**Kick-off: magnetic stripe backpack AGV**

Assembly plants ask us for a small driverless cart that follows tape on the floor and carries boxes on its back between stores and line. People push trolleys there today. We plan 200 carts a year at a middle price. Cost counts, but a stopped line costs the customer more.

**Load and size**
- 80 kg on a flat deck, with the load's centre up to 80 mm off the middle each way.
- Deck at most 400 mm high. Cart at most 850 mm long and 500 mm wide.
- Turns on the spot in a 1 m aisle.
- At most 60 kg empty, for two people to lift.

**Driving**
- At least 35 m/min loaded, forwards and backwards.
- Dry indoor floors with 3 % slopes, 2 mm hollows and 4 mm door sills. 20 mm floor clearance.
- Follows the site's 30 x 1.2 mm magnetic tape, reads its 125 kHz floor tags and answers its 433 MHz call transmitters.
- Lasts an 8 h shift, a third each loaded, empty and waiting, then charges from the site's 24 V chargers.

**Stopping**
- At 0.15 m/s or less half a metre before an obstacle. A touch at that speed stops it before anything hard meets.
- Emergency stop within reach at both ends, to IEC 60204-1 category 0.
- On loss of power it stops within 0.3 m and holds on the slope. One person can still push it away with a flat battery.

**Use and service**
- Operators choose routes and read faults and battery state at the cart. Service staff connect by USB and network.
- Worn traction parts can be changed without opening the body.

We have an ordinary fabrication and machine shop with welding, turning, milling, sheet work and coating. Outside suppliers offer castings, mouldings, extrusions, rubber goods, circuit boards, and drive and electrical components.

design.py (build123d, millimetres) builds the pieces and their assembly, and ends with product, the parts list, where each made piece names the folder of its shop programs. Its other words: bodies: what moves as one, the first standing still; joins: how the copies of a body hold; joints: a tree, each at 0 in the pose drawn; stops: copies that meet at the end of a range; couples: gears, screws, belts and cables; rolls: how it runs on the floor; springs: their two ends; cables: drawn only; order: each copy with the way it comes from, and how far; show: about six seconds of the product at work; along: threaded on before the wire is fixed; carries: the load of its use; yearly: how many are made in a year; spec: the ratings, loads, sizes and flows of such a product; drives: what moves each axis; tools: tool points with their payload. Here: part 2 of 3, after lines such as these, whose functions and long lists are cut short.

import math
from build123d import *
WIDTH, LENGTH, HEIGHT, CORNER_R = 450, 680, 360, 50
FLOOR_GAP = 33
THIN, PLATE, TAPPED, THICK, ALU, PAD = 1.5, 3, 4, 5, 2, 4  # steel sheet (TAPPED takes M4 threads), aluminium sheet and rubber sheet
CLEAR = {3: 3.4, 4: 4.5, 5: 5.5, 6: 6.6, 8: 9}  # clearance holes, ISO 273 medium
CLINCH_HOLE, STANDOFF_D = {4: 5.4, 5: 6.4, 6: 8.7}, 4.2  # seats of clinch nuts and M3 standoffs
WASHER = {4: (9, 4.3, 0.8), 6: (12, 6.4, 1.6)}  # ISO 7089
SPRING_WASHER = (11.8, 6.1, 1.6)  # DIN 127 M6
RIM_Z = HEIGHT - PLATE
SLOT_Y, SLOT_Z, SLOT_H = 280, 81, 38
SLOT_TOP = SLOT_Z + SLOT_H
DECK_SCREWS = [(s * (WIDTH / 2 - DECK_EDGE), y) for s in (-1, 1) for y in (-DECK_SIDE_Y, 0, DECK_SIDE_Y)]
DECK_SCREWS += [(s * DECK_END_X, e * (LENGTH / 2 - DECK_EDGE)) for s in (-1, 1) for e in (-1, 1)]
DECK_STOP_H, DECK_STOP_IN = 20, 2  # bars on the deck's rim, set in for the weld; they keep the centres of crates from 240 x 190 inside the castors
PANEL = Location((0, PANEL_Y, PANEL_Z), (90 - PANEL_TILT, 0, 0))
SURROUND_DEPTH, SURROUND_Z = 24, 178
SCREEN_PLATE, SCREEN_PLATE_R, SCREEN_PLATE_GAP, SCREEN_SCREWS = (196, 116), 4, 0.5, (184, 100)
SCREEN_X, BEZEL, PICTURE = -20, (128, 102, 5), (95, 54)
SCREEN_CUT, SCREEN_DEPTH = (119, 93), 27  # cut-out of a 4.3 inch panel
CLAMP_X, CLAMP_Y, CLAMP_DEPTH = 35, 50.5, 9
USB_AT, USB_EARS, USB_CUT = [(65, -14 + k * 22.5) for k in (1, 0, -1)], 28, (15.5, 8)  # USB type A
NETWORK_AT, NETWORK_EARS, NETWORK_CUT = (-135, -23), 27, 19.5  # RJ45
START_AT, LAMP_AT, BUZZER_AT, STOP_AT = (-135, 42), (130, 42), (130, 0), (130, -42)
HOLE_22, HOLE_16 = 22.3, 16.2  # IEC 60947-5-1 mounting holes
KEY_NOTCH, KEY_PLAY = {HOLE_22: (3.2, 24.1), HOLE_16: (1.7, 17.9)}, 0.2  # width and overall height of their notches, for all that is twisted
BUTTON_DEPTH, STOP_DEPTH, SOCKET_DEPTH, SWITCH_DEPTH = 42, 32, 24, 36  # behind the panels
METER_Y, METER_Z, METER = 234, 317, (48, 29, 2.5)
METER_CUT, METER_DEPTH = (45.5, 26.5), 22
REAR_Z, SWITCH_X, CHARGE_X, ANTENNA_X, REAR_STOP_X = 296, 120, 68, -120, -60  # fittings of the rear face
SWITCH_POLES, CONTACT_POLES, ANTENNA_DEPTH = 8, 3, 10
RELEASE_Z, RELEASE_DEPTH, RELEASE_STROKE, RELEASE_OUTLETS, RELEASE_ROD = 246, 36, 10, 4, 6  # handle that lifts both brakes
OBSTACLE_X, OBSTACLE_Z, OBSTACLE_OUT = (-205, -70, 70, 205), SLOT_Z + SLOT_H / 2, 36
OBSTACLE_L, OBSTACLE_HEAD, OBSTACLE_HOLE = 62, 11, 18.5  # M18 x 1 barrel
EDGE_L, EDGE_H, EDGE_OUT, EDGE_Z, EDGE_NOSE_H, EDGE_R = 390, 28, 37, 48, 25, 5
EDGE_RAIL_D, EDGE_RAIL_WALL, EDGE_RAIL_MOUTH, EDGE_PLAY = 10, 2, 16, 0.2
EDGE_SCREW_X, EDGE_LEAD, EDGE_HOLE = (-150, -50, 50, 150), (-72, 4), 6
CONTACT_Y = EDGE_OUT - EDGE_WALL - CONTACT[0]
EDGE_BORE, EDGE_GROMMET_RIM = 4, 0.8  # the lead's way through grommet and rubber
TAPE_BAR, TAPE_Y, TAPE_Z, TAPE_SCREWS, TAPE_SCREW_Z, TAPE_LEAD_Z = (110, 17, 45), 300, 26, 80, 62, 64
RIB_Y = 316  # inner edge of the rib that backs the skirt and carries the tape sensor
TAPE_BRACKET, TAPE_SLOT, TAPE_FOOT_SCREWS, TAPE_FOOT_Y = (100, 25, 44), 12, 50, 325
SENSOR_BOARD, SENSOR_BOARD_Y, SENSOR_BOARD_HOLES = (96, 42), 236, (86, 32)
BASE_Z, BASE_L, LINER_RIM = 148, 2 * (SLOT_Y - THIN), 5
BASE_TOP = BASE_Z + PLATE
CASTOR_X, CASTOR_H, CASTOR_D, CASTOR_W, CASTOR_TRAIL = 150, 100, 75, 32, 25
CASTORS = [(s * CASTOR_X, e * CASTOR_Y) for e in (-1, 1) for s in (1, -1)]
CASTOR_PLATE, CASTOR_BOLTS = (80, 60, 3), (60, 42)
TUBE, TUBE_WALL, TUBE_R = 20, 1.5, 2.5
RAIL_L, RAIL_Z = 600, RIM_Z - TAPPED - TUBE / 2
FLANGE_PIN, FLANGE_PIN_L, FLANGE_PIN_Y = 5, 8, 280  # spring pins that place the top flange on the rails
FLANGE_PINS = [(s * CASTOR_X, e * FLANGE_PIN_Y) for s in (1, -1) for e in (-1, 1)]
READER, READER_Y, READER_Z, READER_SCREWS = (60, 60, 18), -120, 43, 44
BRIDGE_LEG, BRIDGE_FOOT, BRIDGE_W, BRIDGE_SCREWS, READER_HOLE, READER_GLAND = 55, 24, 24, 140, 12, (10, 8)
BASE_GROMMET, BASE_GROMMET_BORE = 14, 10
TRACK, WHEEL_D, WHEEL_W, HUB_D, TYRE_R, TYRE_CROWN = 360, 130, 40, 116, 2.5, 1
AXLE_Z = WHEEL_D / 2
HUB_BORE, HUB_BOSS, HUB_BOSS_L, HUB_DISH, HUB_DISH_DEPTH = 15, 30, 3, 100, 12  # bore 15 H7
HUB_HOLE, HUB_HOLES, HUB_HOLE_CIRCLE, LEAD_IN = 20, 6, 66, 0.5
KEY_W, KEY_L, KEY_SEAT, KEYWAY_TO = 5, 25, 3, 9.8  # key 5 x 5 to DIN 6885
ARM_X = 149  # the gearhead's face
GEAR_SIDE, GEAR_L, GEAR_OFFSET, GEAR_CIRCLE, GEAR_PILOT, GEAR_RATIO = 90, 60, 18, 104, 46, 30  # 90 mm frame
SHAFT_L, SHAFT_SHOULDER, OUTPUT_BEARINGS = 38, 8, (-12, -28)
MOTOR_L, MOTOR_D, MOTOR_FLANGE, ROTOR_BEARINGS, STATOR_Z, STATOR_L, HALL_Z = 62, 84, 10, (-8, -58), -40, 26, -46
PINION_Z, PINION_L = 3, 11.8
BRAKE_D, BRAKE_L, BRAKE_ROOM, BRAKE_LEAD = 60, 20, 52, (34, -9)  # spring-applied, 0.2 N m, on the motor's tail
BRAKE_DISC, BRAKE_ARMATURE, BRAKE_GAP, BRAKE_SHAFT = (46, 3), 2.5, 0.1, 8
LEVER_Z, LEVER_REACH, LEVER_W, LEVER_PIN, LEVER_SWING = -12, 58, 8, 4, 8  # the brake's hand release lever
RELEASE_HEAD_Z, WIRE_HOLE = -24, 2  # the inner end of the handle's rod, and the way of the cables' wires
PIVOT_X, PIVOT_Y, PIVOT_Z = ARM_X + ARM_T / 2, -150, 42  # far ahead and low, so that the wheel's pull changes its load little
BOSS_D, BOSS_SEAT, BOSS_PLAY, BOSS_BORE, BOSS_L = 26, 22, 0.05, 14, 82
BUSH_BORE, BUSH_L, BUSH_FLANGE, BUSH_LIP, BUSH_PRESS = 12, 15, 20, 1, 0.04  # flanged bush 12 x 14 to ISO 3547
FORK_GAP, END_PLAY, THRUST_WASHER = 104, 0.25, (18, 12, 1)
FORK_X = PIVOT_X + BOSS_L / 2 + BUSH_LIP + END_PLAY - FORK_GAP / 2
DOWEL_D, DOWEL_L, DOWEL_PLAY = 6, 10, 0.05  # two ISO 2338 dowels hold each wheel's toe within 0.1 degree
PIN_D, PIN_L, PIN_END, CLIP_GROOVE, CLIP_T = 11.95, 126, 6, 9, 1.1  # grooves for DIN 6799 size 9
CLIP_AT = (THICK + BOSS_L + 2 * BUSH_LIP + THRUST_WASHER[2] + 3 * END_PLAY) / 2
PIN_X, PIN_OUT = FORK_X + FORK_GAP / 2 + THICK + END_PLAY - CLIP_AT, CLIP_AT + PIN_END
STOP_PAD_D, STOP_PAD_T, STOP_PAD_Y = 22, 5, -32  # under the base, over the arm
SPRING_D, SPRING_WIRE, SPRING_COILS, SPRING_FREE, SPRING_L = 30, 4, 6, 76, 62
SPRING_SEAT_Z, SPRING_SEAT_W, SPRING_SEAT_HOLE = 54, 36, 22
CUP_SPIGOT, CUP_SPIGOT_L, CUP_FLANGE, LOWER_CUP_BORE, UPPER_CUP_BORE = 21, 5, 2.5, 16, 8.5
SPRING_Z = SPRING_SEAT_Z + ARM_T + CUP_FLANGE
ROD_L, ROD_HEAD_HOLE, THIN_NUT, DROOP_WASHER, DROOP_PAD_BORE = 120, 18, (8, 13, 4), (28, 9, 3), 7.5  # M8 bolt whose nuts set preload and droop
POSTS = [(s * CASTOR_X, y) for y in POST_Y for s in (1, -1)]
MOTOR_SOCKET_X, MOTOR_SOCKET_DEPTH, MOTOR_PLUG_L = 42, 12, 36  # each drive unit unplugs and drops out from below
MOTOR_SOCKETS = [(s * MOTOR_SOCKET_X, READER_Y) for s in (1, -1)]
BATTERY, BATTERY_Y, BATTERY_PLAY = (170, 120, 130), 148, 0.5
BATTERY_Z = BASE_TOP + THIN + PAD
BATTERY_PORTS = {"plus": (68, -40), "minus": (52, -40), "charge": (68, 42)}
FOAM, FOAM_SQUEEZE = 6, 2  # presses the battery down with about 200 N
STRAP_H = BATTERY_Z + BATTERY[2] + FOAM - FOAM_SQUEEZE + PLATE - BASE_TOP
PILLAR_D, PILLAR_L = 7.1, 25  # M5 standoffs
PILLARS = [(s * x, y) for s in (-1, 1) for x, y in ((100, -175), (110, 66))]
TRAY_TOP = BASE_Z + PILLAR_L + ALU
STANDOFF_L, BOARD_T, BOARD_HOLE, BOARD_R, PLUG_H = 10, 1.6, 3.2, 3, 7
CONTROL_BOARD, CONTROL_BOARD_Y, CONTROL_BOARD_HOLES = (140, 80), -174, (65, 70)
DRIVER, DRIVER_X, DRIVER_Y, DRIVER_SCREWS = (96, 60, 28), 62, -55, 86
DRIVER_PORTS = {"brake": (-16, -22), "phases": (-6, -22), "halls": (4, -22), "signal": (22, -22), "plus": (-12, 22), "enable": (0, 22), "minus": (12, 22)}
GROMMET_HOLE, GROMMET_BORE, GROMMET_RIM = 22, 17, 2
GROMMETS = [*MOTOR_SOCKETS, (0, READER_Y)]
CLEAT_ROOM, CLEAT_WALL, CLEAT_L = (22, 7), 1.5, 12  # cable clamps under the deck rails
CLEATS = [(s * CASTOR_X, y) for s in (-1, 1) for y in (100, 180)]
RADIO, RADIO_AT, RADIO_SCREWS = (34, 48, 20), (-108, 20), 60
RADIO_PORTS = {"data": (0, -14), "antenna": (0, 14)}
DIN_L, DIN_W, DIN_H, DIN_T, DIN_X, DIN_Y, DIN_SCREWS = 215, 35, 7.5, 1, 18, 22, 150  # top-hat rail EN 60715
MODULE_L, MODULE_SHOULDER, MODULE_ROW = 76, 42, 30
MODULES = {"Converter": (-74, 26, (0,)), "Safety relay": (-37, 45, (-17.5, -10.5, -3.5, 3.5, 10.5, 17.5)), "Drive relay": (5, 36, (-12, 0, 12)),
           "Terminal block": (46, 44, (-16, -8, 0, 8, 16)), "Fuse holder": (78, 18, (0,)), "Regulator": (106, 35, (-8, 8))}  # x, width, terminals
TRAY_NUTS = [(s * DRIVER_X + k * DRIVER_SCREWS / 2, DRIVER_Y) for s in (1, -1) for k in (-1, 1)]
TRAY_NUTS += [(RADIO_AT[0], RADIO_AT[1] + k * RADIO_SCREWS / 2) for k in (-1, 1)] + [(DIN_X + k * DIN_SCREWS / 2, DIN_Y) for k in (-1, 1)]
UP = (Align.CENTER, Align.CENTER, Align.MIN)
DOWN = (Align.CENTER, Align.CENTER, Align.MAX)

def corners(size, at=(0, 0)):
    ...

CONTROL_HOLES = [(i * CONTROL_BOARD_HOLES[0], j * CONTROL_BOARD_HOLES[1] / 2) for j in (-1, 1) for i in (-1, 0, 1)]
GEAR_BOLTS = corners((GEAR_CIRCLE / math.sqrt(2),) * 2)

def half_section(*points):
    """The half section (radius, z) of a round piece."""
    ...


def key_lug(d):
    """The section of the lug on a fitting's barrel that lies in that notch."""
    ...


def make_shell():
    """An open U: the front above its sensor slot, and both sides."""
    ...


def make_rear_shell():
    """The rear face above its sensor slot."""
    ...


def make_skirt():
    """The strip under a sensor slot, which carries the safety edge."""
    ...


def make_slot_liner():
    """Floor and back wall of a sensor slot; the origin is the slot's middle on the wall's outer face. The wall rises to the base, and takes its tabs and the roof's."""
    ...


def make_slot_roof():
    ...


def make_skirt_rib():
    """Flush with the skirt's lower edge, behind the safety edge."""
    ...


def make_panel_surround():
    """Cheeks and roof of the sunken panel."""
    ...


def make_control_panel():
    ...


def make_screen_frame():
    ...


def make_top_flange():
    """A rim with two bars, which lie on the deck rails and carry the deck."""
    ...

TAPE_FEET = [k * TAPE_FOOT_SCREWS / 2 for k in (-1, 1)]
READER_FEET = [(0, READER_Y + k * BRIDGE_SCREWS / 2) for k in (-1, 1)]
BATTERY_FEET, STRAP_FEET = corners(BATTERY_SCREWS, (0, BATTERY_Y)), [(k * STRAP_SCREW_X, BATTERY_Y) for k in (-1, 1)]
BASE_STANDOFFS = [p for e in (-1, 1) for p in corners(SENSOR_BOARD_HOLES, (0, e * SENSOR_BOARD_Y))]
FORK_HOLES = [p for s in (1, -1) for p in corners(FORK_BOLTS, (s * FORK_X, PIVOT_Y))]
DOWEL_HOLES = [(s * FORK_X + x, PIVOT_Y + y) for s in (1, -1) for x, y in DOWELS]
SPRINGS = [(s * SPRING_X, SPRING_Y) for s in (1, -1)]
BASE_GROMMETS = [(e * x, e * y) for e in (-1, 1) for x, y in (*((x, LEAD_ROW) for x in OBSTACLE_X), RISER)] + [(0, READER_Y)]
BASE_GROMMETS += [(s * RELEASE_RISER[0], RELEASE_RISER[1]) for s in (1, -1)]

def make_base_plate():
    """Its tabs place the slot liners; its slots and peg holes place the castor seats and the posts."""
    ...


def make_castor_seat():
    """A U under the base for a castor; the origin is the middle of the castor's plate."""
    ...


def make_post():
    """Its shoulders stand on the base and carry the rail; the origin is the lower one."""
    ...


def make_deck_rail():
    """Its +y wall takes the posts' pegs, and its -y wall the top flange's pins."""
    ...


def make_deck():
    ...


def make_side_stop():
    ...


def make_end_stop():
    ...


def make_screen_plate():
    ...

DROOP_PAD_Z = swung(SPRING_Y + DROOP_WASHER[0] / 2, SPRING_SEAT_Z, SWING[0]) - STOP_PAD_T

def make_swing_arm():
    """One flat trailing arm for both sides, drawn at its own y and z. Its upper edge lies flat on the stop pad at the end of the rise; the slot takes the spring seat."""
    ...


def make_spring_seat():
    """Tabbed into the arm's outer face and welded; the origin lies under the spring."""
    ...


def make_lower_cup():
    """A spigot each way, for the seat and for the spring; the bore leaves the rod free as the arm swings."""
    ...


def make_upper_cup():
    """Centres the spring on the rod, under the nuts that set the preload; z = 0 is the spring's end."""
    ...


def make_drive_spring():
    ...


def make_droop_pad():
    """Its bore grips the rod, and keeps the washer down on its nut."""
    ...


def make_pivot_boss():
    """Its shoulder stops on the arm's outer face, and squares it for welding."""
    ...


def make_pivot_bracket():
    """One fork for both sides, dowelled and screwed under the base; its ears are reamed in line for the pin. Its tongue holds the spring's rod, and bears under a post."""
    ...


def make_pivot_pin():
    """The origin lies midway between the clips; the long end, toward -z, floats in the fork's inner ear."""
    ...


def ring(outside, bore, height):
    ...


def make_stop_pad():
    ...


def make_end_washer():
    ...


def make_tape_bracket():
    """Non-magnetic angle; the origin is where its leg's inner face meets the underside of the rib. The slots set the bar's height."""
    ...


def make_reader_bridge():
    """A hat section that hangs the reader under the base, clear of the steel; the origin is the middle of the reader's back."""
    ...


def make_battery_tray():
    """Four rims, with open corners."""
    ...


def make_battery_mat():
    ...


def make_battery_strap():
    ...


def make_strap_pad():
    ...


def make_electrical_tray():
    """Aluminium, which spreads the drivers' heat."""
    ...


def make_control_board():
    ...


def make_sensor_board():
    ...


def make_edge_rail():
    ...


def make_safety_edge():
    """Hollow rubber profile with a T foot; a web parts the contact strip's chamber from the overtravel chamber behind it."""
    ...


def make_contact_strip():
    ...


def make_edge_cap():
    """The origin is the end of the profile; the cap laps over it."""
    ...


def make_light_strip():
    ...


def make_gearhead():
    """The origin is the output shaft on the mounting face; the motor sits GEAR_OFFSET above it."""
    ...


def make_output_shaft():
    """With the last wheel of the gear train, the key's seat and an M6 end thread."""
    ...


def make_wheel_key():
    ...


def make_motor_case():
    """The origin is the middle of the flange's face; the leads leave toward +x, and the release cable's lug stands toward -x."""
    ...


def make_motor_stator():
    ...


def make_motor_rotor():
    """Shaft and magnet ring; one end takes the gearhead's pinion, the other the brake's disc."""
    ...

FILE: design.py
def make_brake_magnet():
    """Closed pot with the coil and the springs; the origin is the middle of the motor's end shield, and the lead leaves toward +x."""
    with BuildPart() as magnet:
        Cylinder(BRAKE_D / 2, BRAKE_L, align=DOWN)
        fillet(magnet.edges().group_by(Axis.Z)[0], 2)
        with Locations((BRAKE_LEAD[0], 0, BRAKE_LEAD[1])):
            Box(6, 8, 8, align=(Align.MAX, Align.CENTER, Align.CENTER))
        with Locations(Location((0, 0, LEVER_Z), (90, 0, 0))):  # trunnions of the release lever
            Cylinder(LEVER_PIN / 2, BRAKE_D + 12)
        Cylinder(BRAKE_ROOM / 2, BRAKE_DISC[1] + BRAKE_ARMATURE + 2 * BRAKE_GAP, align=DOWN, mode=Mode.SUBTRACT)
        Cylinder(14 / 2, BRAKE_L - 3, align=DOWN, mode=Mode.SUBTRACT)
    return magnet.part


def make_brake_lever():
    """A stirrup on the magnet's trunnions, which is the origin. Drawn toward the motor, it pulls the armature off the disc; the brake's springs take it back."""
    with BuildPart() as lever:
        with BuildSketch():
            Circle(BRAKE_D / 2 + 4.5)
            with Locations((-LEVER_REACH - 5, 0)):
                Rectangle(LEVER_REACH, LEVER_W, align=(Align.MIN, Align.CENTER))
            Circle(BRAKE_D / 2 + 2, mode=Mode.SUBTRACT)
            with Locations((LEVER_W / 2, 0)):
                Rectangle(BRAKE_D, 2 * BRAKE_D, align=(Align.MIN, Align.CENTER), mode=Mode.SUBTRACT)
        extrude(amount=LEVER_W / 2, both=True)
        with Locations((-LEVER_REACH, 0)):
            Hole(WIRE_HOLE / 2)
        with Locations(Rot(90, 0, 0)):
            Hole((LEVER_PIN + 0.1) / 2)
    return lever.part


def make_brake_disc():
    """Without current the springs clamp it between the armature and the motor's end shield."""
    with BuildPart() as disc:
        with BuildSketch():
            Circle(BRAKE_DISC[0] / 2)
            Circle(BRAKE_SHAFT / 2, mode=Mode.SUBTRACT)
            with Locations((BRAKE_SHAFT / 2 - 1, 0)):
                Rectangle(2, BRAKE_SHAFT, align=(Align.MIN, Align.CENTER))
        extrude(amount=-BRAKE_DISC[1])
    return disc.part


def make_motor_socket():
    """Goes through the base from below; z = 0 is the base's underside, and z points down."""
    with BuildPart() as socket:
        revolve(half_section((0, 5), (7, 5), (7, 14), (9, 14), (9, 3), (14, 3), (14, 0), (11, 0), (11, -MOTOR_SOCKET_DEPTH), (0, -MOTOR_SOCKET_DEPTH)), axis=Axis.Z)
        with Locations((7, 0, 5)):  # key
            Box(2, 2, 9, align=UP)
        extrude(key_lug(HOLE_22), amount=KEY_PLAY - PLATE)
    return socket.part


def make_motor_plug():
    """Coupling ring, insert and cable gland, as it sits on its socket."""
    with BuildPart() as plug:
        revolve(half_section((0, 6), (6.8, 6), (6.8, 14), (9, 14), (9, 5), (12, 5), (12, 20), (10, 22), (10, MOTOR_PLUG_L), (0, MOTOR_PLUG_L)), axis=Axis.Z)
        with Locations((7, 0, 6)):
            Box(2.4, 2.4, 8, align=UP, mode=Mode.SUBTRACT)
    return plug.part


def make_wheel_hub():
    """The origin is the middle of the rim; the dish faces outward, to +z."""
    with BuildPart() as hub:
        Cylinder(HUB_D / 2, WHEEL_W)
        Cylinder(HUB_BOSS / 2, WHEEL_W / 2 + HUB_BOSS_L, align=DOWN)
        with Locations((0, 0, WHEEL_W / 2)):
            CounterBoreHole(HUB_BORE / 2, HUB_DISH / 2, HUB_DISH_DEPTH)
        rims = hub.edges().filter_by(GeomType.CIRCLE)
        chamfer(rims.filter_by(lambda e: abs(e.radius - HUB_BORE / 2) < 0.01) + rims.group_by(Axis.Z)[-1].sort_by(SortBy.RADIUS)[:1], LEAD_IN)
        with PolarLocations(HUB_HOLE_CIRCLE / 2, HUB_HOLES):
            Hole(HUB_HOLE / 2)
        Box(KEYWAY_TO, KEY_W, 2 * WHEEL_W, align=(Align.MIN, Align.CENTER, Align.CENTER), mode=Mode.SUBTRACT)
    return hub.part


def make_tyre():
    """Crowned polyurethane tread, bonded on by the wheel's maker."""
    shoulder = WHEEL_D / 2 - WHEEL_W / 2 * math.tan(math.radians(TYRE_CROWN))
    with BuildPart() as tyre:
        with BuildSketch(Plane.XZ):
            with BuildLine():
                FilletPolyline((HUB_D / 2, -WHEEL_W / 2), (shoulder, -WHEEL_W / 2), (WHEEL_D / 2, 0), (shoulder, WHEEL_W / 2), (HUB_D / 2, WHEEL_W / 2),
                               radius=[0, TYRE_R, 0, TYRE_R, 0], close=True)
            make_face()
        revolve(axis=Axis.Z)
    return tyre.part


def make_castor_plate():
    """Top plate with the swivel's races and kingpin; the origin is the middle of its top face."""
    with BuildPart() as plate:
        with BuildSketch():
            RectangleRounded(*CASTOR_PLATE[:2], 8)
            with Locations(corners(CASTOR_BOLTS)):
                Circle(CLEAR[6] / 2, mode=Mode.SUBTRACT)
        extrude(amount=-CASTOR_PLATE[2])
        revolve(half_section((0, -3), (22, -3), (25, -7), (25, -10), (6, -10), (6, -18.2), (12, -18.2), (12, -21), (0, -21)), axis=Axis.Z)
    return plate.part


def make_castor_fork():
    axle = CASTOR_D / 2 - CASTOR_H
    with BuildPart() as fork:
        with BuildSketch(Plane.YZ):
            with BuildLine():
                FilletPolyline((-19, -14), (CASTOR_TRAIL - 8, axle - 10), (CASTOR_TRAIL + 14, axle - 10), (19, -14), radius=[0, 6, 6, 0], close=True)
            make_face()
        extrude(amount=CASTOR_W / 2 + 4, both=True)
        Box(CASTOR_W + 2, 2 * CASTOR_H, 2 * CASTOR_H, mode=Mode.SUBTRACT)
        revolve(half_section((6.05, -10.05), (25, -10.05), (27, -12), (27, -18.1), (6.05, -18.1)), axis=Axis.Z)
        with Locations(Location((0, CASTOR_TRAIL, axle), (0, 90, 0))):
            Cylinder(8 / 2, CASTOR_W + 12)
    return fork.part


def make_castor_wheel():
    with BuildPart() as wheel:
        Cylinder(CASTOR_D / 2, CASTOR_W)
        fillet(wheel.edges().filter_by(GeomType.CIRCLE), 4)
        with Locations((0, 0, -CASTOR_W / 2), (0, 0, CASTOR_W / 2)):
            Cylinder(56 / 2, 8, mode=Mode.SUBTRACT)
        Cylinder(22 / 2, CASTOR_W + 1.6)
        Hole(8.1 / 2)
    return wheel.part


def make_pivot_bush():
    with BuildPart() as bush:
        Cylinder(BUSH_FLANGE / 2, BUSH_LIP, align=UP)
        Cylinder((BOSS_BORE + BUSH_PRESS) / 2, BUSH_L - BUSH_LIP, align=DOWN)
        chamfer(bush.edges().group_by(Axis.Z)[0], 0.3)
        Hole(BUSH_BORE / 2)
    return bush.part


# ---------------------------------------------------------------- Bought: panel fittings; z = 0 is the panel's outer face
def make_touchscreen():
    with BuildPart() as screen:
        with BuildSketch():
            RectangleRounded(*BEZEL[:2], 4)
        extrude(amount=BEZEL[2])
        fillet(screen.edges().group_by(Axis.Z)[-1], 1.5)
        with Locations((0, 0, BEZEL[2])):
            Box(*PICTURE, 1.5, align=DOWN, mode=Mode.SUBTRACT)
            with Locations((-24, 39)):  # window of the power LED
                Cylinder(1.2, 1, align=DOWN, mode=Mode.SUBTRACT)
        Box(SCREEN_CUT[0] - 1, SCREEN_CUT[1] - 1, SCREEN_DEPTH, align=DOWN)
        with Locations([(x, y, -CLAMP_DEPTH - 3) for x, y in corners((2 * CLAMP_X, SCREEN_CUT[1] - 1))]):  # slots for the clamps
            Box(8, 6, 6, mode=Mode.SUBTRACT)
    return screen.part


def make_screen_glass():
    with BuildPart() as glass:
        Box(*PICTURE, 1, align=UP)
    return glass.part


def make_screen_clamp():
    """The origin is its screw; the lug reaches toward -y into the screen's case."""
    side = CLAMP_Y - (SCREEN_CUT[1] - 1) / 2
    with BuildPart() as clamp:
        with Locations((0, -side)):
            Box(12, 8, 6, align=(Align.CENTER, Align.MIN, Align.MAX))
            Box(8, 3, 6, align=(Align.CENTER, Align.MAX, Align.MAX))
        Hole(3 / 2)
    return clamp.part


def make_usb_socket():
    """Panel-mount type A; z = 0 is the sheet's inner face."""
    with BuildPart() as socket:
        with BuildSketch():
            SlotOverall(USB_EARS + 10, 10)
        extrude(amount=-6)
        Box(19, 10, SOCKET_DEPTH, align=DOWN)
        Box(USB_CUT[0] - 0.5, USB_CUT[1] - 0.5, THIN, align=UP)
        with Locations((0, 0, THIN)):
            Box(12.5, 5.2, 9, align=DOWN, mode=Mode.SUBTRACT)
        with Locations((0, 1, 1)):
            Box(11, 1.8, 9, align=DOWN)
        with GridLocations(USB_EARS, 0, 2, 1):
            Hole(3 / 2)
    return socket.part


def make_network_socket():
    """Panel-mount RJ45; z = 0 is the sheet's inner face."""
    with BuildPart() as socket:
        with BuildSketch():
            RectangleRounded(NETWORK_EARS + 9, 22, 5)
        extrude(amount=-6)
        Box(19, 19, SOCKET_DEPTH, align=DOWN)
        Cylinder((NETWORK_CUT - 0.3) / 2, THIN + 1, align=UP)
        with BuildSketch(Plane.XY.offset(THIN + 1)):
            Rectangle(11.9, 8.2)
            with Locations((0, -4)):
                Rectangle(6, 5)
        extrude(amount=-14, mode=Mode.SUBTRACT)
        with GridLocations(NETWORK_EARS, 0, 2, 1):
            Hole(3 / 2)
    return socket.part


def make_pilot_body():
    """Collar, M22 x 1 barrel and terminal block of the start button and of the lamp."""
    with BuildPart() as body:
        revolve(half_section((0, 4), (14.5, 4), (15, 3.5), (15, 0), (11, 0), (11, -14), (10, -14), (10, -BUTTON_DEPTH), (0, -BUTTON_DEPTH)), axis=Axis.Z)
    return body.part


def make_start_bezel():
    with BuildPart() as bezel:
        revolve(half_section((12.5, 4), (14.3, 4), (14.3, 9), (13.3, 10), (12.5, 10)), axis=Axis.Z)
    return bezel.part


def lens(d, top, edge):
    with BuildPart() as piece:
        with BuildSketch(Plane.XY.offset(4)):
            Circle(d / 2)
        extrude(amount=top - 4)
        fillet(piece.edges().group_by(Axis.Z)[-1], edge)
    return piece.part


def make_start_lens():
    return lens(25, 14, 2)


def make_lamp_lens():
    with BuildPart() as piece:
        add(lens(28, 10, 1))
        add(lens(24, 15, 2))
    return piece.part


def make_buzzer():
    with BuildPart() as buzzer:
        revolve(half_section((0, 12), (7, 12), (8, 14), (13, 14), (14.5, 12.5), (14.5, 0), (11, 0), (11, -14), (10, -14),
                             (10, -BUTTON_DEPTH), (0, -BUTTON_DEPTH)), axis=Axis.Z)
        with BuildSketch(Plane.XY.offset(12)):  # sound openings
            with PolarLocations(4, 2):
                RegularPolygon(3, 3, rotation=180)
        extrude(amount=-3, mode=Mode.SUBTRACT)
    return buzzer.part


def make_stop_button():
    with BuildPart() as body:
        revolve(half_section((0, 8), (7, 8), (7, 4), (9, 4), (10, 3), (10, 0), (8, 0), (8, -14), (7, -14), (7, -STOP_DEPTH), (0, -STOP_DEPTH)), axis=Axis.Z)
        extrude(key_lug(HOLE_16), amount=KEY_PLAY - THIN)
    return body.part


def make_stop_mushroom():
    with BuildPart() as head:
        with BuildSketch(Plane.XZ):
            with BuildLine():
                Polyline((0, 23), (0, 8), (9, 8), (9, 12), (12, 14), (12, 21), (11, 22.5), (9.5, 22.5), (9, 21.5))
                TangentArc((0, 23), (9, 21.5), tangent=(1, 0))
            make_face()
        revolve(axis=Axis.Z)
    return head.part


def make_main_switch():
    """Goes in from behind; the nut is outside."""
    with BuildPart() as switch:
        revolve(half_section((0, 9), (11, 9), (11, -THIN), (19, -THIN), (19, -SWITCH_DEPTH), (0, -SWITCH_DEPTH)), axis=Axis.Z)
        extrude(Pos(0, 0, -THIN) * key_lug(HOLE_22), amount=THIN - KEY_PLAY)
        with BuildSketch(Plane.XY.offset(9)):
            SlotOverall(20, 6, rotation=90)
        extrude(amount=13)
    return switch.part


def make_release_body():
    """Collar and M22 x 1 barrel, with the ratchet, the switch and the outlets of both cables; the rod's head runs from end to end of its chamber."""
    bore, roof = RELEASE_ROD / 2 + 0.05, RELEASE_HEAD_Z + 4 + RELEASE_STROKE
    with BuildPart() as body:
        revolve(half_section((bore, 4), (14, 4), (15, 3), (15, 0), (11, 0), (11, -14), (10, -14), (10, -RELEASE_DEPTH), (0, -RELEASE_DEPTH),
                             (0, RELEASE_HEAD_Z), (6, RELEASE_HEAD_Z), (6, roof), (bore, roof)), axis=Axis.Z)
        extrude(key_lug(HOLE_22), amount=KEY_PLAY - THIN)
        with Locations([(k * RELEASE_OUTLETS, 0, RELEASE_HEAD_Z) for k in (-1, 1)]):
            Hole(WIRE_HOLE / 2, RELEASE_DEPTH + RELEASE_HEAD_Z)
    return body.part


def make_release_handle():
    """Pulled out, it stays on its ratchet until it is given a quarter turn. Pushed in, it lies behind the safety edge's overtravel."""
    rod, head, grip = RELEASE_ROD / 2, RELEASE_HEAD_Z, 19
    with BuildPart() as handle:
        with Locations(Location((0, 0, grip), (0, 90, 0))):
            Cylinder(8 / 2, 60)
        fillet(handle.edges().filter_by(GeomType.CIRCLE), 3)
        revolve(half_section((0, grip), (rod, grip), (rod, head + 4), (5.9, head + 4), (5.9, head), (0, head)), axis=Axis.Z)
    return handle.part


def make_charge_socket():
    with BuildPart() as socket:
        revolve(half_section((0, -3), (6, -3), (6, 8), (8, 8), (8, 2), (10, 2), (10, 0), (8, 0), (8, -10), (6, -10), (6, -SOCKET_DEPTH), (0, -SOCKET_DEPTH)), axis=Axis.Z)
        extrude(key_lug(HOLE_16), amount=KEY_PLAY - THIN)
        with Locations((0, 0, -3)):
            with PolarLocations(3, 3):
                Cylinder(1, 8, align=UP)
    return socket.part


def make_antenna():
    with BuildPart() as antenna:
        revolve(half_section((0, 18), (5, 18), (5, 0), (3, 0), (3, -ANTENNA_DEPTH), (0, -ANTENNA_DEPTH)), axis=Axis.Z)
        with Locations(Location((0, 0, 12), (-90, 0, 0))):
            Cylinder(4, 45, align=UP)
        fillet(antenna.edges().group_by(Axis.Y)[-1], 3)
    return antenna.part


def make_battery_meter():
    with BuildPart() as meter:
        with BuildSketch():
            RectangleRounded(*METER[:2], 1)
        extrude(amount=METER[2])
        with Locations((0, 0, METER[2])):
            Box(METER[0] - 9, METER[1] - 9, 2, align=DOWN, mode=Mode.SUBTRACT)
        Box(METER_CUT[0] - 0.4, METER_CUT[1] - 0.4, METER_DEPTH, align=DOWN)
        barb = METER_CUT[0] / 2 + 0.5
        with BuildSketch(Plane.XZ):  # snap barbs
            Polygon((-barb, -THIN), (-barb + 1, -10), (barb - 1, -10), (barb, -THIN), align=None)
        extrude(amount=4, both=True)
    return meter.part


def make_meter_window():
    with BuildPart() as window:
        Box(METER[0] - 9, METER[1] - 9, 1, align=UP)
    return window.part


# ---------------------------------------------------------------- Bought: sensors, battery and switchgear
def make_obstacle_sensor():
    """z = 0 is the outer face of the slot's wall."""
    with BuildPart() as sensor:
        with BuildSketch(Plane.XY.offset(OBSTACLE_OUT - OBSTACLE_L)):
            Circle(18 / 2)
        extrude(amount=OBSTACLE_L - OBSTACLE_HEAD)
        chamfer(sensor.edges().group_by(Axis.Z)[0], 1)
    return sensor.part


def make_sensor_head():
    with BuildPart() as head:
        Cylinder(17.6 / 2, OBSTACLE_HEAD, align=DOWN)
        fillet(head.edges().group_by(Axis.Z)[-1], 1.5)
    return head.part


def make_tape_sensor():
    """The origin is the middle of its sensing face."""
    with BuildPart() as bar:
        Box(*TAPE_BAR, align=UP)
        fillet(bar.edges().filter_by(Axis.Y), 3)
        with Locations([Location((k * TAPE_SCREWS / 2, TAPE_BAR[1] / 2, TAPE_SCREW_Z - TAPE_Z), (-90, 0, 0)) for k in (-1, 1)]):
            Hole(4 / 2, 10)
    return bar.part


def make_rfid_reader():
    with BuildPart() as reader:
        with BuildSketch():
            RectangleRounded(*READER[:2], 6)
        extrude(amount=-READER[2])
        with GridLocations(READER_SCREWS, 0, 2, 1):
            Hole(4 / 2, 10)
        Cylinder(READER_GLAND[0] / 2, READER_GLAND[1], align=UP)
    return reader.part


def make_battery():
    with BuildPart() as battery:
        Box(*BATTERY, align=UP)
        fillet(battery.edges().filter_by(Axis.Z), 6)
        with Locations([(x, y, BATTERY[2]) for x, y in BATTERY_PORTS.values()]):  # keyed sockets
            Box(12, 9, PLUG_H, align=UP)
    return battery.part


def make_motor_driver():
    length, width, height = DRIVER
    with BuildPart() as driver:
        Box(length, width, 3, align=UP)
        Box(length - 22, width, height - PLUG_H, align=UP)
        with Locations([(k * 6, 0, height - PLUG_H) for k in range(-5, 6)]):  # cooling fins
            Box(2, 26, 5, align=UP)
        with Locations([(x, y) for x, y in DRIVER_PORTS.values()]):  # plug-in terminals
            Box(7.5, 10, height, align=UP)
        with GridLocations(DRIVER_SCREWS, 0, 2, 1):
            Hole(CLEAR[4] / 2)
    return driver.part


def make_radio_receiver():
    with BuildPart() as radio:
        with BuildSketch():
            RectangleRounded(RADIO[0], RADIO_SCREWS + 10, 3)
        extrude(amount=3)
        Box(*RADIO, align=UP)
        with Locations([(x, y, RADIO[2]) for x, y in RADIO_PORTS.values()]):
            Cylinder(4, PLUG_H, align=UP)
        with GridLocations(0, RADIO_SCREWS, 1, 2):
            Hole(CLEAR[4] / 2)
    return radio.part


def make_din_rail():
    with BuildPart() as rail:
        with BuildSketch(Plane.YZ):
            Rectangle(27, DIN_H, align=(Align.CENTER, Align.MIN))
            with Locations((0, DIN_H)):
                Rectangle(DIN_W, DIN_T, align=(Align.CENTER, Align.MAX))
                Rectangle(27 - 2 * DIN_T, DIN_H - DIN_T, align=(Align.CENTER, Align.MAX), mode=Mode.SUBTRACT)
        extrude(amount=DIN_L / 2, both=True)
        with GridLocations(DIN_SCREWS, 0, 2, 1):
            Hole(CLEAR[4] / 2)
    return rail.part


def make_rail_module(name):
    """A DIN 43880 case with a row of terminals on each shoulder; z = 0 is the top of the rail."""
    _, width, terminals = MODULES[name]
    with BuildPart() as module:
        with BuildSketch(Plane.YZ):
            with Locations((0, -4)):
                Rectangle(MODULE_L, MODULE_SHOULDER + 4, align=(Align.CENTER, Align.MIN))
                Rectangle(45, MODULE_SHOULDER + 20, align=(Align.CENTER, Align.MIN))
            Rectangle(DIN_W + 0.2, DIN_T, align=(Align.CENTER, Align.MAX), mode=Mode.SUBTRACT)
            Rectangle(DIN_W - 1.2, 4, align=(Align.CENTER, Align.MAX), mode=Mode.SUBTRACT)
        extrude(amount=width / 2, both=True)
        with Locations([(x, k * MODULE_ROW, MODULE_SHOULDER) for x in terminals for k in (-1, 1)]):
            Hole(6 / 2, 2)
    return module.part


def make_grommet(hole, bore, wall, rim):
    """z = 0 is the wall's outer face."""
    seat = hole / 2
    with BuildPart() as grommet:
        revolve(half_section((bore / 2, rim), (seat + rim / 2, rim), (seat + rim, 0), (seat, 0), (seat, -wall), (seat + 0.6, -wall), (seat - 0.5, -wall - 2.5),
                             (bore / 2, -wall - 2.5)), axis=Axis.Z)
    return grommet.part


def make_cable_clamp():
    """z = 0 is its adhesive face."""
    width, height = CLEAT_ROOM
    with BuildPart() as clamp:
        with BuildSketch(Plane.XZ):
            with Locations((0, -height / 2 - CLEAT_WALL)):
                RectangleRounded(width + 2 * CLEAT_WALL, height + 2 * CLEAT_WALL, 2 * CLEAT_WALL)
                RectangleRounded(width, height, CLEAT_WALL, mode=Mode.SUBTRACT)
        extrude(amount=CLEAT_L / 2, both=True)
    return clamp.part


# ---------------------------------------------------------------- Bought: fasteners
def screw(d, length, head, key):
    """A shank under a head, given as (radius, z) from the shank up, with a hexagon socket, or a cross recess if key is None."""
    top = head[-1][1]
    with BuildPart() as piece:
        revolve(half_section((0, -length), (0.4 * d, -length), (d / 2, 0.1 * d - length), *head, (0, top)), axis=Axis.Z)
        with BuildSketch(Plane.XY.offset(top)):
            if key:
                RegularPolygon(key / 2, 6, major_radius=False)
            else:
                Rectangle(0.9 * d, 0.2 * d)
                Rectangle(0.2 * d, 0.9 * d)
        extrude(amount=-0.35 * d, mode=Mode.SUBTRACT)
    return piece.part


def make_cap_screw(d, length):
    head, key = {5: (8.5, 4), 6: (10, 5)}[d]
    return screw(d, length, [(d / 2, 0), (head / 2, 0), (head / 2, 0.9 * d), (0.45 * head, d)], key)


def make_button_screw(d, length):
    return screw(d, length, [(d / 2, 0), (0.95 * d, 0), (0.95 * d, 0.08 * d), (0.86 * d, 0.22 * d), (0.66 * d, 0.42 * d), (0.39 * d, 0.55 * d)], 0.6 * d)


def make_pan_screw(length):
    return screw(3, length, [(1.5, 0), (2.8, 0), (2.8, 1.1), (2.4, 1.9), (1.6, 2.4)], None)


def make_deck_screw():
    return screw(4, 8, [(2, -2.48), (4.48, 0)], 2.5)


def make_nut(d, flats, height):
    with BuildPart() as nut:
        with BuildSketch():
            RegularPolygon(flats / 2, 6, major_radius=False)
        extrude(amount=height)
        Hole(d / 2)
    return nut.part


def make_spring_rod():
    with BuildPart() as bolt:
        with BuildSketch():
            RegularPolygon(13 / 2, 6, major_radius=False)
        extrude(amount=5.3)
        Cylinder(8 / 2, ROD_L, align=DOWN)
        chamfer(bolt.edges().group_by(Axis.Z)[0], 0.6)
    return bolt.part


def make_droop_nut():
    with BuildPart() as nut:
        with BuildSketch():
            RegularPolygon(13 / 2, 6, major_radius=False)
        extrude(amount=6.8)
        Cylinder(12 / 2, 9.2, align=UP)
        Hole(8 / 2)
    return nut.part


def make_flange_pin():
    with BuildPart() as pin:
        Cylinder(FLANGE_PIN / 2, FLANGE_PIN_L, align=DOWN)
        chamfer(pin.edges().filter_by(GeomType.CIRCLE), 0.3)
        Hole(3 / 2)
        Box(FLANGE_PIN, 0.5, 2 * FLANGE_PIN_L, align=(Align.MIN, Align.CENTER, Align.CENTER), mode=Mode.SUBTRACT)
    return pin.part


def make_clinch_nut(d):
    body, height = {4: (7.9, 2), 5: (8.7, 2), 6: (11, 4)}[d]
    with BuildPart() as nut:
        Cylinder(body / 2, height, align=UP)
        Cylinder(CLINCH_HOLE[d] / 2, 0.9, align=DOWN)
        Hole(d / 2)
    return nut.part


def make_dowel():
    with BuildPart() as dowel:
        Cylinder(DOWEL_D / 2, DOWEL_L, align=UP)
        chamfer(dowel.edges().filter_by(GeomType.CIRCLE), 0.1 * DOWEL_D)
    return dowel.part


def make_pin_clip():
    with BuildPart() as clip:
        with BuildSketch():
            Circle(18.5 / 2)
            Circle(CLIP_GROOVE / 2, mode=Mode.SUBTRACT)
            Rectangle(18.5, 0.85 * CLIP_GROOVE, align=(Align.MIN, Align.CENTER), mode=Mode.SUBTRACT)
        extrude(amount=CLIP_T)
    return clip.part


# ---------------------------------------------------------------- Places
SIDES = {"left": 1, "right": -1}
ENDS = [Rot(0, 0, 180), Rot(0, 0, 0)]  # front, rear
FLIP = Rot(180, 0, 0)
OUTWARD = Rot(-90, 0, 0)  # z toward the rear end


def facing(side, x, y, z):
    """z outward on that side, y up."""
    return Location(Plane((side * x, y, z), x_dir=(0, side, 0), z_dir=(side, 0, 0)))


def on_rear(x, z=REAR_Z):
    return Location(Plane((x, LENGTH / 2, z), x_dir=(-1, 0, 0), z_dir=(0, 1, 0)))


GEARHEADS = [facing(s, ARM_X, 0, AXLE_Z) for s in SIDES.values()]
MOTORS = [g * Pos(0, GEAR_OFFSET, -GEAR_L) * Rot(0, 0, 90 + 90 * s) for g, s in zip(GEARHEADS, SIDES.values())]
WHEELS = [facing(s, TRACK / 2, 0, AXLE_Z) for s in SIDES.values()]
PIVOTS = [facing(s, PIVOT_X, PIVOT_Y, PIVOT_Z) for s in SIDES.values()]
PINS = [facing(s, PIN_X, PIVOT_Y, PIVOT_Z) for s in SIDES.values()]
RODS = [Pos(x, y) for x, y in SPRINGS]
BRAKES = [m * Pos(0, 0, -MOTOR_L) for m in MOTORS]
LEVERS = [b * Pos(0, 0, LEVER_Z) for b in BRAKES]
RELEASE = on_rear(0, RELEASE_Z)
MOTOR_PLUGS = [Pos(x, y, BASE_Z) * FLIP for x, y in MOTOR_SOCKETS]
SWIVELS = [Pos(x, y, CASTOR_H) for x, y in CASTORS]
READER_PLACE = Pos(0, READER_Y, READER_Z) * Rot(0, 0, 90)
OBSTACLES = [end * Pos(x, SLOT_Y, OBSTACLE_Z) * OUTWARD for end in ENDS for x in OBSTACLE_X]
EDGES = [end * Pos(0, LENGTH / 2, EDGE_Z) for end in ENDS]
SENSOR_BOARDS = [end * Pos(0, SENSOR_BOARD_Y, BASE_Z + STANDOFF_L) for end in ENDS]
CONTROL = Pos(0, CONTROL_BOARD_Y, TRAY_TOP - ALU + STANDOFF_L)
DRIVERS = [Pos(s * DRIVER_X, DRIVER_Y, TRAY_TOP) for s in SIDES.values()]
SCREEN = PANEL * Pos(SCREEN_X, 0)
CLAMPS = [SCREEN * Pos(x, y, -CLAMP_DEPTH) * Rot(0, 0, 180 * (y < 0)) for x, y in corners((2 * CLAMP_X, 2 * CLAMP_Y))]
SOCKETS = [*((p, USB_EARS) for p in USB_AT), (NETWORK_AT, NETWORK_EARS)]
STOPS = [PANEL * Pos(STOP_AT), on_rear(REAR_STOP_X)]
PILOTS = [PANEL * Pos(p) for p in (START_AT, LAMP_AT, BUZZER_AT)]
METER_PLACE = facing(-1, WIDTH / 2, METER_Y, METER_Z)
BEHIND = Pos(0, 0, -THIN) * FLIP


def module_place(name):
    return Pos(MODULES[name][0], DIN_Y, TRAY_TOP + DIN_H)


def placed(piece, places):
    return [place * piece for place in places]


if __name__ == "__main__":
    short_button, long_button, m3_screw = make_button_screw(4, 6), make_button_screw(4, 8), make_pan_screw(6)
    spring_washer, large_clinch_nut, thin_nut = ring(*SPRING_WASHER), make_clinch_nut(6), make_nut(*THIN_NUT)
    motor_bolts = [m * Pos(x, y, -MOTOR_FLANGE) * FLIP for m in MOTORS for x, y in GEAR_BOLTS]
    tape_bolts = [end * Pos(k * TAPE_SCREWS / 2, TAPE_Y + TAPE_BAR[1] / 2 + ALU, TAPE_SCREW_Z) * OUTWARD for end in ENDS for k in (-1, 1)]
    clinch_nut, standoff = make_clinch_nut(4), ring(STANDOFF_D, 3, STANDOFF_L)
    edge_grommet = make_grommet(EDGE_HOLE, EDGE_BORE, EDGE_RAIL_WALL + THIN, EDGE_GROMMET_RIM)
    tape_face = TAPE_Y + TAPE_BAR[1] / 2
    hub_floor = WHEEL_W / 2 - HUB_DISH_DEPTH

    tape_feet = [end * Pos(x, TAPE_FOOT_Y, FLOOR_GAP) for end in ENDS for x in TAPE_FEET]
    assembly = Compound(children=[
        Location() * make_shell(),  # Shell-1
        Location() * make_rear_shell(),  # Rear shell-1
        *placed(make_skirt(), ENDS),  # Skirt
        Pos(0, 0, BASE_Z) * make_base_plate(),  # Base plate-1
        *placed(make_castor_seat(), SWIVELS),  # Castor seat
        *placed(make_post(), [Pos(x, y, BASE_TOP) for x, y in POSTS]),  # Post
        *placed(make_deck_rail(), [Pos(s * CASTOR_X, 0, RAIL_Z) * OUTWARD for s in SIDES.values()]),  # Deck rail
        *placed(make_slot_liner(), [end * Pos(0, SLOT_Y, OBSTACLE_Z) for end in ENDS]),  # Slot liner
        *placed(make_slot_roof(), [end * Pos(0, SLOT_Y, SLOT_TOP) for end in ENDS]),  # Slot roof
        *placed(make_skirt_rib(), [end * Pos(0, RIB_Y, FLOOR_GAP) for end in ENDS]),  # Skirt rib
        Pos(0, THIN - LENGTH / 2, SURROUND_Z) * make_panel_surround(),  # Panel surround-1
        PANEL * make_control_panel(),  # Control panel-1
        PANEL * Pos(0, 0, -THIN) * make_screen_frame(),  # Screen frame-1
        Pos(0, 0, RIM_Z) * make_top_flange(),  # Top flange-1
        *placed(make_flange_pin(), [Pos(x, y, RIM_Z) for x, y in FLANGE_PINS]),  # Flange pin
        *placed(clinch_nut, [e * Pos(x, 0, 0) * OUTWARD * BEHIND for e in EDGES for x in EDGE_SCREW_X]),  # Skirt nut
        Pos(0, 0, HEIGHT) * make_deck(),  # Deck-1
        *placed(make_side_stop(), [Pos(s * (WIDTH / 2 - DECK_STOP_IN - PLATE / 2), 0, HEIGHT) * Rot(0, 0, 90) for s in SIDES.values()]),  # Side stop
        *placed(make_end_stop(), [Pos(0, e * (LENGTH / 2 - DECK_STOP_IN - PLATE / 2), HEIGHT) for e in (-1, 1)]),  # End stop
        *placed(make_deck_screw(), [Pos(x, y, HEIGHT) for x, y in DECK_SCREWS]),  # Deck screw

        *placed(make_castor_plate(), SWIVELS),  # Castor plate
        *placed(make_castor_fork(), SWIVELS),  # Castor fork
        *placed(make_castor_wheel(), [Pos(x, y + CASTOR_TRAIL, CASTOR_D / 2) * Rot(0, 90, 0) for x, y in CASTORS]),  # Castor wheel
        *placed(make_cap_screw(6, 12), [s * Pos(x, y, -CASTOR_PLATE[2]) * FLIP for s in SWIVELS for x, y in corners(CASTOR_BOLTS)]),  # Castor screw
        *placed(large_clinch_nut, [s * Pos(x, y, PLATE) for s in SWIVELS for x, y in corners(CASTOR_BOLTS)]),  # Castor nut

        *placed(make_swing_arm(), [Pos(s * PIVOT_X, 0) for s in SIDES.values()]),  # Swing arm
        *placed(make_spring_seat(), [r * Pos(0, 0, SPRING_SEAT_Z) * Rot(0, 0, turn) for r, turn in zip(RODS, (0, 180))]),  # Spring seat
        *placed(make_pivot_boss(), PIVOTS),  # Pivot boss
        *placed(make_pivot_bush(), [p * end * Pos(0, 0, BOSS_L / 2) for p in PIVOTS for end in (Location(), FLIP)]),  # Pivot bush
        *placed(make_pivot_bracket(), [Pos(s * FORK_X, PIVOT_Y, BASE_Z) for s in SIDES.values()]),  # Pivot bracket
        *placed(make_pivot_pin(), PINS),  # Pivot pin
        *placed(ring(*THRUST_WASHER), [p * FLIP * Pos(0, 0, BOSS_L / 2 + BUSH_LIP) for p in PIVOTS]),  # Thrust washer
        *placed(make_pin_clip(), [p * end * Pos(0, 0, CLIP_AT) * Rot(0, 0, turn) for p in PINS for end, turn in ((Location(), 90), (FLIP, -90))]),  # Pin clip
        *placed(make_dowel(), [Pos(x, y, BASE_Z - THICK) for x, y in DOWEL_HOLES]),  # Bracket dowel
        *placed(make_cap_screw(6, 16), [Pos(x, y, BASE_Z - THICK) * FLIP for x, y in FORK_HOLES]),  # Bracket screw
        *placed(large_clinch_nut, [Pos(x, y, BASE_TOP) for x, y in FORK_HOLES]),  # Bracket nut
        *placed(make_stop_pad(), [Pos(s * PIVOT_X, STOP_PAD_Y, BASE_Z - STOP_PAD_T) for s in SIDES.values()]),  # Stop pad
        *placed(make_lower_cup(), [r * Pos(0, 0, SPRING_Z - CUP_FLANGE / 2) for r in RODS]),  # Lower cup
        *placed(make_drive_spring(), [r * Pos(0, 0, SPRING_Z) for r in RODS]),  # Drive spring
        *placed(make_upper_cup(), [r * Pos(0, 0, SPRING_Z + SPRING_L) for r in RODS]),  # Upper cup
        *placed(make_spring_rod(), [r * Pos(0, 0, BASE_Z) for r in RODS]),  # Spring rod
        *placed(thin_nut, [r * Pos(0, 0, BASE_Z - THICK) * FLIP for r in RODS]),  # Rod nut
        *placed(thin_nut, [r * Pos(0, 0, SPRING_Z + SPRING_L + CUP_FLANGE + k * THIN_NUT[2]) for r in RODS for k in (1, 0)]),  # Preload nut
        *placed(make_droop_pad(), [r * Pos(0, 0, DROOP_PAD_Z) for r in RODS]),  # Droop pad
        *placed(ring(*DROOP_WASHER), [r * Pos(0, 0, DROOP_PAD_Z) * FLIP for r in RODS]),  # Droop washer
        *placed(make_droop_nut(), [r * Pos(0, 0, DROOP_PAD_Z - DROOP_WASHER[2]) * FLIP for r in RODS]),  # Droop nut

        *placed(make_gearhead(), GEARHEADS),  # Gearhead
        *placed(make_output_shaft(), GEARHEADS),  # Output shaft
        *placed(ring(42, 20.04, 12), [g * Pos(0, 0, z) for g in GEARHEADS for z in OUTPUT_BEARINGS]),  # Output bearing
        *placed(ring(30, 20.04, 4), GEARHEADS),  # Shaft seal
        *placed(make_motor_case(), MOTORS),  # Motor case
        *placed(make_motor_stator(), [m * Pos(0, 0, STATOR_Z) for m in MOTORS]),  # Motor stator
        *placed(make_motor_rotor(), MOTORS),  # Motor rotor
        *placed(ring(14, 8, PINION_L), [m * Pos(0, 0, PINION_Z) for m in MOTORS]),  # Input pinion
        *placed(ring(26, 10.04, 8), [m * Pos(0, 0, z) for m in MOTORS for z in ROTOR_BEARINGS]),  # Rotor bearing
        *placed(ring(76, 30, BOARD_T), [m * Pos(0, 0, HALL_Z) for m in MOTORS]),  # Hall sensor ring
        *placed(make_brake_magnet(), BRAKES),  # Brake magnet
        *placed(make_brake_lever(), LEVERS),  # Brake lever
        *placed(make_brake_disc(), [b * Pos(0, 0, -BRAKE_GAP) for b in BRAKES]),  # Brake disc
        *placed(ring(BRAKE_ROOM - 1, 14, BRAKE_ARMATURE), [b * Pos(0, 0, -BRAKE_DISC[1] - BRAKE_ARMATURE - 2 * BRAKE_GAP) for b in BRAKES]),  # Brake armature
        *placed(make_motor_socket(), MOTOR_PLUGS),  # Motor socket
        *placed(make_nut(22, 27, 5), [Pos(x, y, BASE_TOP) for x, y in MOTOR_SOCKETS]),  # Motor socket nut
        *placed(make_motor_plug(), MOTOR_PLUGS),  # Motor plug
        *placed(ring(*WASHER[6]), motor_bolts),  # Motor washer
        *placed(spring_washer, [b * Pos(0, 0, WASHER[6][2]) for b in motor_bolts]),  # Motor spring washer
        *placed(make_cap_screw(6, 80), [b * Pos(0, 0, WASHER[6][2] + SPRING_WASHER[2]) for b in motor_bolts]),  # Motor screw
        *placed(make_wheel_key(), [g * Pos(HUB_BORE / 2 - KEY_SEAT, 0, (SHAFT_SHOULDER + SHAFT_L) / 2) for g in GEARHEADS]),  # Wheel key
        *placed(make_wheel_hub(), WHEELS),  # Wheel hub
        *placed(make_tyre(), WHEELS),  # Tyre
        *placed(make_end_washer(), [w * Pos(0, 0, hub_floor) for w in WHEELS]),  # End washer
        *placed(spring_washer, [w * Pos(0, 0, hub_floor + PLATE) for w in WHEELS]),  # End spring washer
        *placed(make_cap_screw(6, 16), [w * Pos(0, 0, hub_floor + PLATE + SPRING_WASHER[2]) for w in WHEELS]),  # End screw

        *placed(make_edge_rail(), EDGES),  # Edge rail
        *placed(short_button, [e * Pos(x, EDGE_RAIL_WALL, 0) * OUTWARD for e in EDGES for x in EDGE_SCREW_X]),  # Rail screw
        *placed(edge_grommet, [e * Pos(EDGE_LEAD[0], EDGE_RAIL_WALL, EDGE_LEAD[1]) * OUTWARD for e in EDGES]),  # Edge grommet
        *placed(make_safety_edge(), EDGES),  # Safety edge
        *placed(make_contact_strip(), [e * Pos(0, CONTACT_Y, 0) for e in EDGES]),  # Contact strip
        *placed(make_edge_cap(), [e * Rot(0, turn, 0) * Pos(EDGE_L / 2, 0, 0) for e in EDGES for turn in (0, 180)]),  # Edge cap
        *placed(make_light_strip(), [end * Pos(0, 0, SLOT_TOP) for end in ENDS]),  # LED strip
        *placed(make_obstacle_sensor(), OBSTACLES),  # Obstacle sensor
        *placed(make_sensor_head(), [o * Pos(0, 0, OBSTACLE_OUT) for o in OBSTACLES]),  # Sensor head
        *placed(make_nut(18, 22, 4), [o * side for side in (Location(), BEHIND) for o in OBSTACLES]),  # Sensor nut
        *placed(make_tape_bracket(), [end * Pos(0, tape_face, FLOOR_GAP) for end in ENDS]),  # Tape bracket
        *placed(make_tape_sensor(), [end * Pos(0, TAPE_Y, TAPE_Z) for end in ENDS]),  # Tape sensor
        *placed(ring(*WASHER[4]), tape_bolts),  # Tape sensor washer
        *placed(make_button_screw(4, 12), [b * Pos(0, 0, WASHER[4][2]) for b in tape_bolts]),  # Tape sensor screw
        *placed(clinch_nut, [foot * Pos(0, 0, PLATE) for foot in tape_feet]),  # Rib nut
        *placed(long_button, [foot * Pos(0, 0, -ALU) * FLIP for foot in tape_feet]),  # Rib screw
        READER_PLACE * make_reader_bridge(),  # Reader bridge-1
        READER_PLACE * make_rfid_reader(),  # RFID reader-1
        *placed(make_button_screw(4, 10), [READER_PLACE * Pos(k * READER_SCREWS / 2, 0, ALU) for k in (-1, 1)]),  # Reader screw
        *placed(clinch_nut, [Pos(x, y, BASE_TOP) for x, y in READER_FEET]),  # Base nut
        *placed(long_button, [Pos(x, y, BASE_Z - ALU) * FLIP for x, y in READER_FEET]),  # Base screw
        *placed(make_grommet(BASE_GROMMET, BASE_GROMMET_BORE, PLATE, GROMMET_RIM), [Pos(x, y, BASE_TOP) for x, y in BASE_GROMMETS]),  # Base grommet
        *placed(standoff, [Pos(x, y, BASE_Z) for x, y in BASE_STANDOFFS]),  # Base standoff
        *placed(make_sensor_board(), SENSOR_BOARDS),  # Sensor board
        *placed(m3_screw, [Pos(x, y, BASE_Z + STANDOFF_L + BOARD_T) for x, y in BASE_STANDOFFS]),  # Sensor board screw

        Pos(0, BATTERY_Y, BASE_TOP) * make_battery_tray(),  # Battery tray-1
        *placed(make_clinch_nut(5), [Pos(x, y, BASE_Z) * FLIP for x, y in BATTERY_FEET + STRAP_FEET]),  # Battery nut
        *placed(make_button_screw(5, 8), [Pos(x, y, BASE_TOP + t) for t, feet in ((THIN, BATTERY_FEET), (PLATE, STRAP_FEET)) for x, y in feet]),  # Battery screw
        Pos(0, BATTERY_Y, BASE_TOP + THIN) * make_battery_mat(),  # Battery mat-1
        Pos(0, BATTERY_Y, BATTERY_Z) * make_battery(),  # Battery-1
        Pos(0, BATTERY_Y, BASE_TOP + STRAP_H - PLATE - FOAM) * make_strap_pad(),  # Strap pad-1
        Pos(0, BATTERY_Y, BASE_TOP) * make_battery_strap(),  # Battery strap-1

        *placed(ring(PILLAR_D, 5, PILLAR_L), [Pos(x, y, BASE_Z) for x, y in PILLARS]),  # Tray pillar
        *placed(make_cap_screw(5, 12), [Pos(x, y, TRAY_TOP) for x, y in PILLARS]),  # Pillar screw
        Pos(0, 0, TRAY_TOP) * make_electrical_tray(),  # Electrical tray-1
        *placed(clinch_nut, [Pos(x, y, TRAY_TOP - ALU) * FLIP for x, y in TRAY_NUTS]),  # Tray nut
        *placed(standoff, [CONTROL * Pos(x, y, -STANDOFF_L) for x, y in CONTROL_HOLES]),  # Tray standoff
        *placed(make_grommet(GROMMET_HOLE, GROMMET_BORE, ALU, GROMMET_RIM), [Pos(x, y, TRAY_TOP) for x, y in GROMMETS]),  # Grommet
        CONTROL * make_control_board(),  # Control board-1
        *placed(m3_screw, [CONTROL * Pos(x, y, BOARD_T) for x, y in CONTROL_HOLES]),  # Control board screw
        *placed(make_motor_driver(), DRIVERS),  # Motor driver
        Pos(*RADIO_AT, TRAY_TOP) * make_radio_receiver(),  # Radio receiver-1
        *placed(long_button, [Pos(x, y, TRAY_TOP + 3) for x, y in TRAY_NUTS[:6]]),  # Unit screw
        Pos(DIN_X, DIN_Y, TRAY_TOP) * make_din_rail(),  # DIN rail-1
        *placed(short_button, [Pos(x, y, TRAY_TOP + DIN_T) for x, y in TRAY_NUTS[6:]]),  # DIN rail screw
        module_place("Converter") * make_rail_module("Converter"),  # Converter-1
        module_place("Safety relay") * make_rail_module("Safety relay"),  # Safety relay-1
        module_place("Drive relay") * make_rail_module("Drive relay"),  # Drive relay-1
        module_place("Terminal block") * make_rail_module("Terminal block"),  # Terminal block-1
        module_place("Fuse holder") * make_rail_module("Fuse holder"),  # Fuse holder-1
        module_place("Regulator") * make_rail_module("Regulator"),  # Regulator-1
        *placed(make_cable_clamp(), [Pos(x, y, RAIL_Z - TUBE / 2) for x, y in CLEATS]),  # Cable clamp

        PANEL * make_screen_plate(),  # Screen plate-1
        *placed(short_button, [PANEL * Pos(p) for p in corners(SCREEN_SCREWS)]),  # Screen plate screw
        SCREEN * make_touchscreen(),  # Touchscreen-1
        SCREEN * Pos(0, 0, BEZEL[2] - 1.5) * make_screen_glass(),  # Screen glass-1
        *placed(make_screen_clamp(), CLAMPS),  # Screen clamp
        *placed(make_pan_screw(16), [c * Pos(0, 0, CLAMP_DEPTH - THIN - 16) * FLIP for c in CLAMPS]),  # Clamp screw
        *placed(make_usb_socket(), [PANEL * Pos(x, y, -THIN) for x, y in USB_AT]),  # USB socket
        PANEL * Pos(*NETWORK_AT, -THIN) * make_network_socket(),  # Network socket-1
        *placed(make_pan_screw(8), [PANEL * Pos(x + k * ears / 2, y) for (x, y), ears in SOCKETS for k in (-1, 1)]),  # Socket screw
        PILOTS[0] * make_pilot_body(),  # Start button-1
        PILOTS[0] * make_start_bezel(),  # Start bezel-1
        PILOTS[0] * make_start_lens(),  # Start lens-1
        PILOTS[1] * make_pilot_body(),  # Power lamp-1
        PILOTS[1] * make_lamp_lens(),  # Lamp lens-1
        PILOTS[2] * make_buzzer(),  # Buzzer-1
        *placed(make_stop_button(), STOPS),  # Stop button
        *placed(make_stop_mushroom(), STOPS),  # Stop mushroom
        on_rear(SWITCH_X) * make_main_switch(),  # Main switch-1
        on_rear(CHARGE_X) * make_charge_socket(),  # Charge socket-1
        on_rear(ANTENNA_X) * make_antenna(),  # Antenna-1
        RELEASE * make_release_body(),  # Release body-1
        RELEASE * make_release_handle(),  # Release handle-1
        *placed(make_nut(22, 27, 5), [*(p * BEHIND for p in PILOTS), on_rear(SWITCH_X), RELEASE * BEHIND]),  # Large panel nut
        *placed(make_nut(16, 19, 3), [p * BEHIND for p in (*STOPS, on_rear(CHARGE_X))]),  # Small panel nut
        on_rear(ANTENNA_X) * BEHIND * make_nut(6, 10, 3.2),  # Antenna nut-1
        METER_PLACE * make_battery_meter(),  # Battery meter-1
        METER_PLACE * Pos(0, 0, METER[2] - 2) * make_meter_window(),  # Meter window-1
    ])
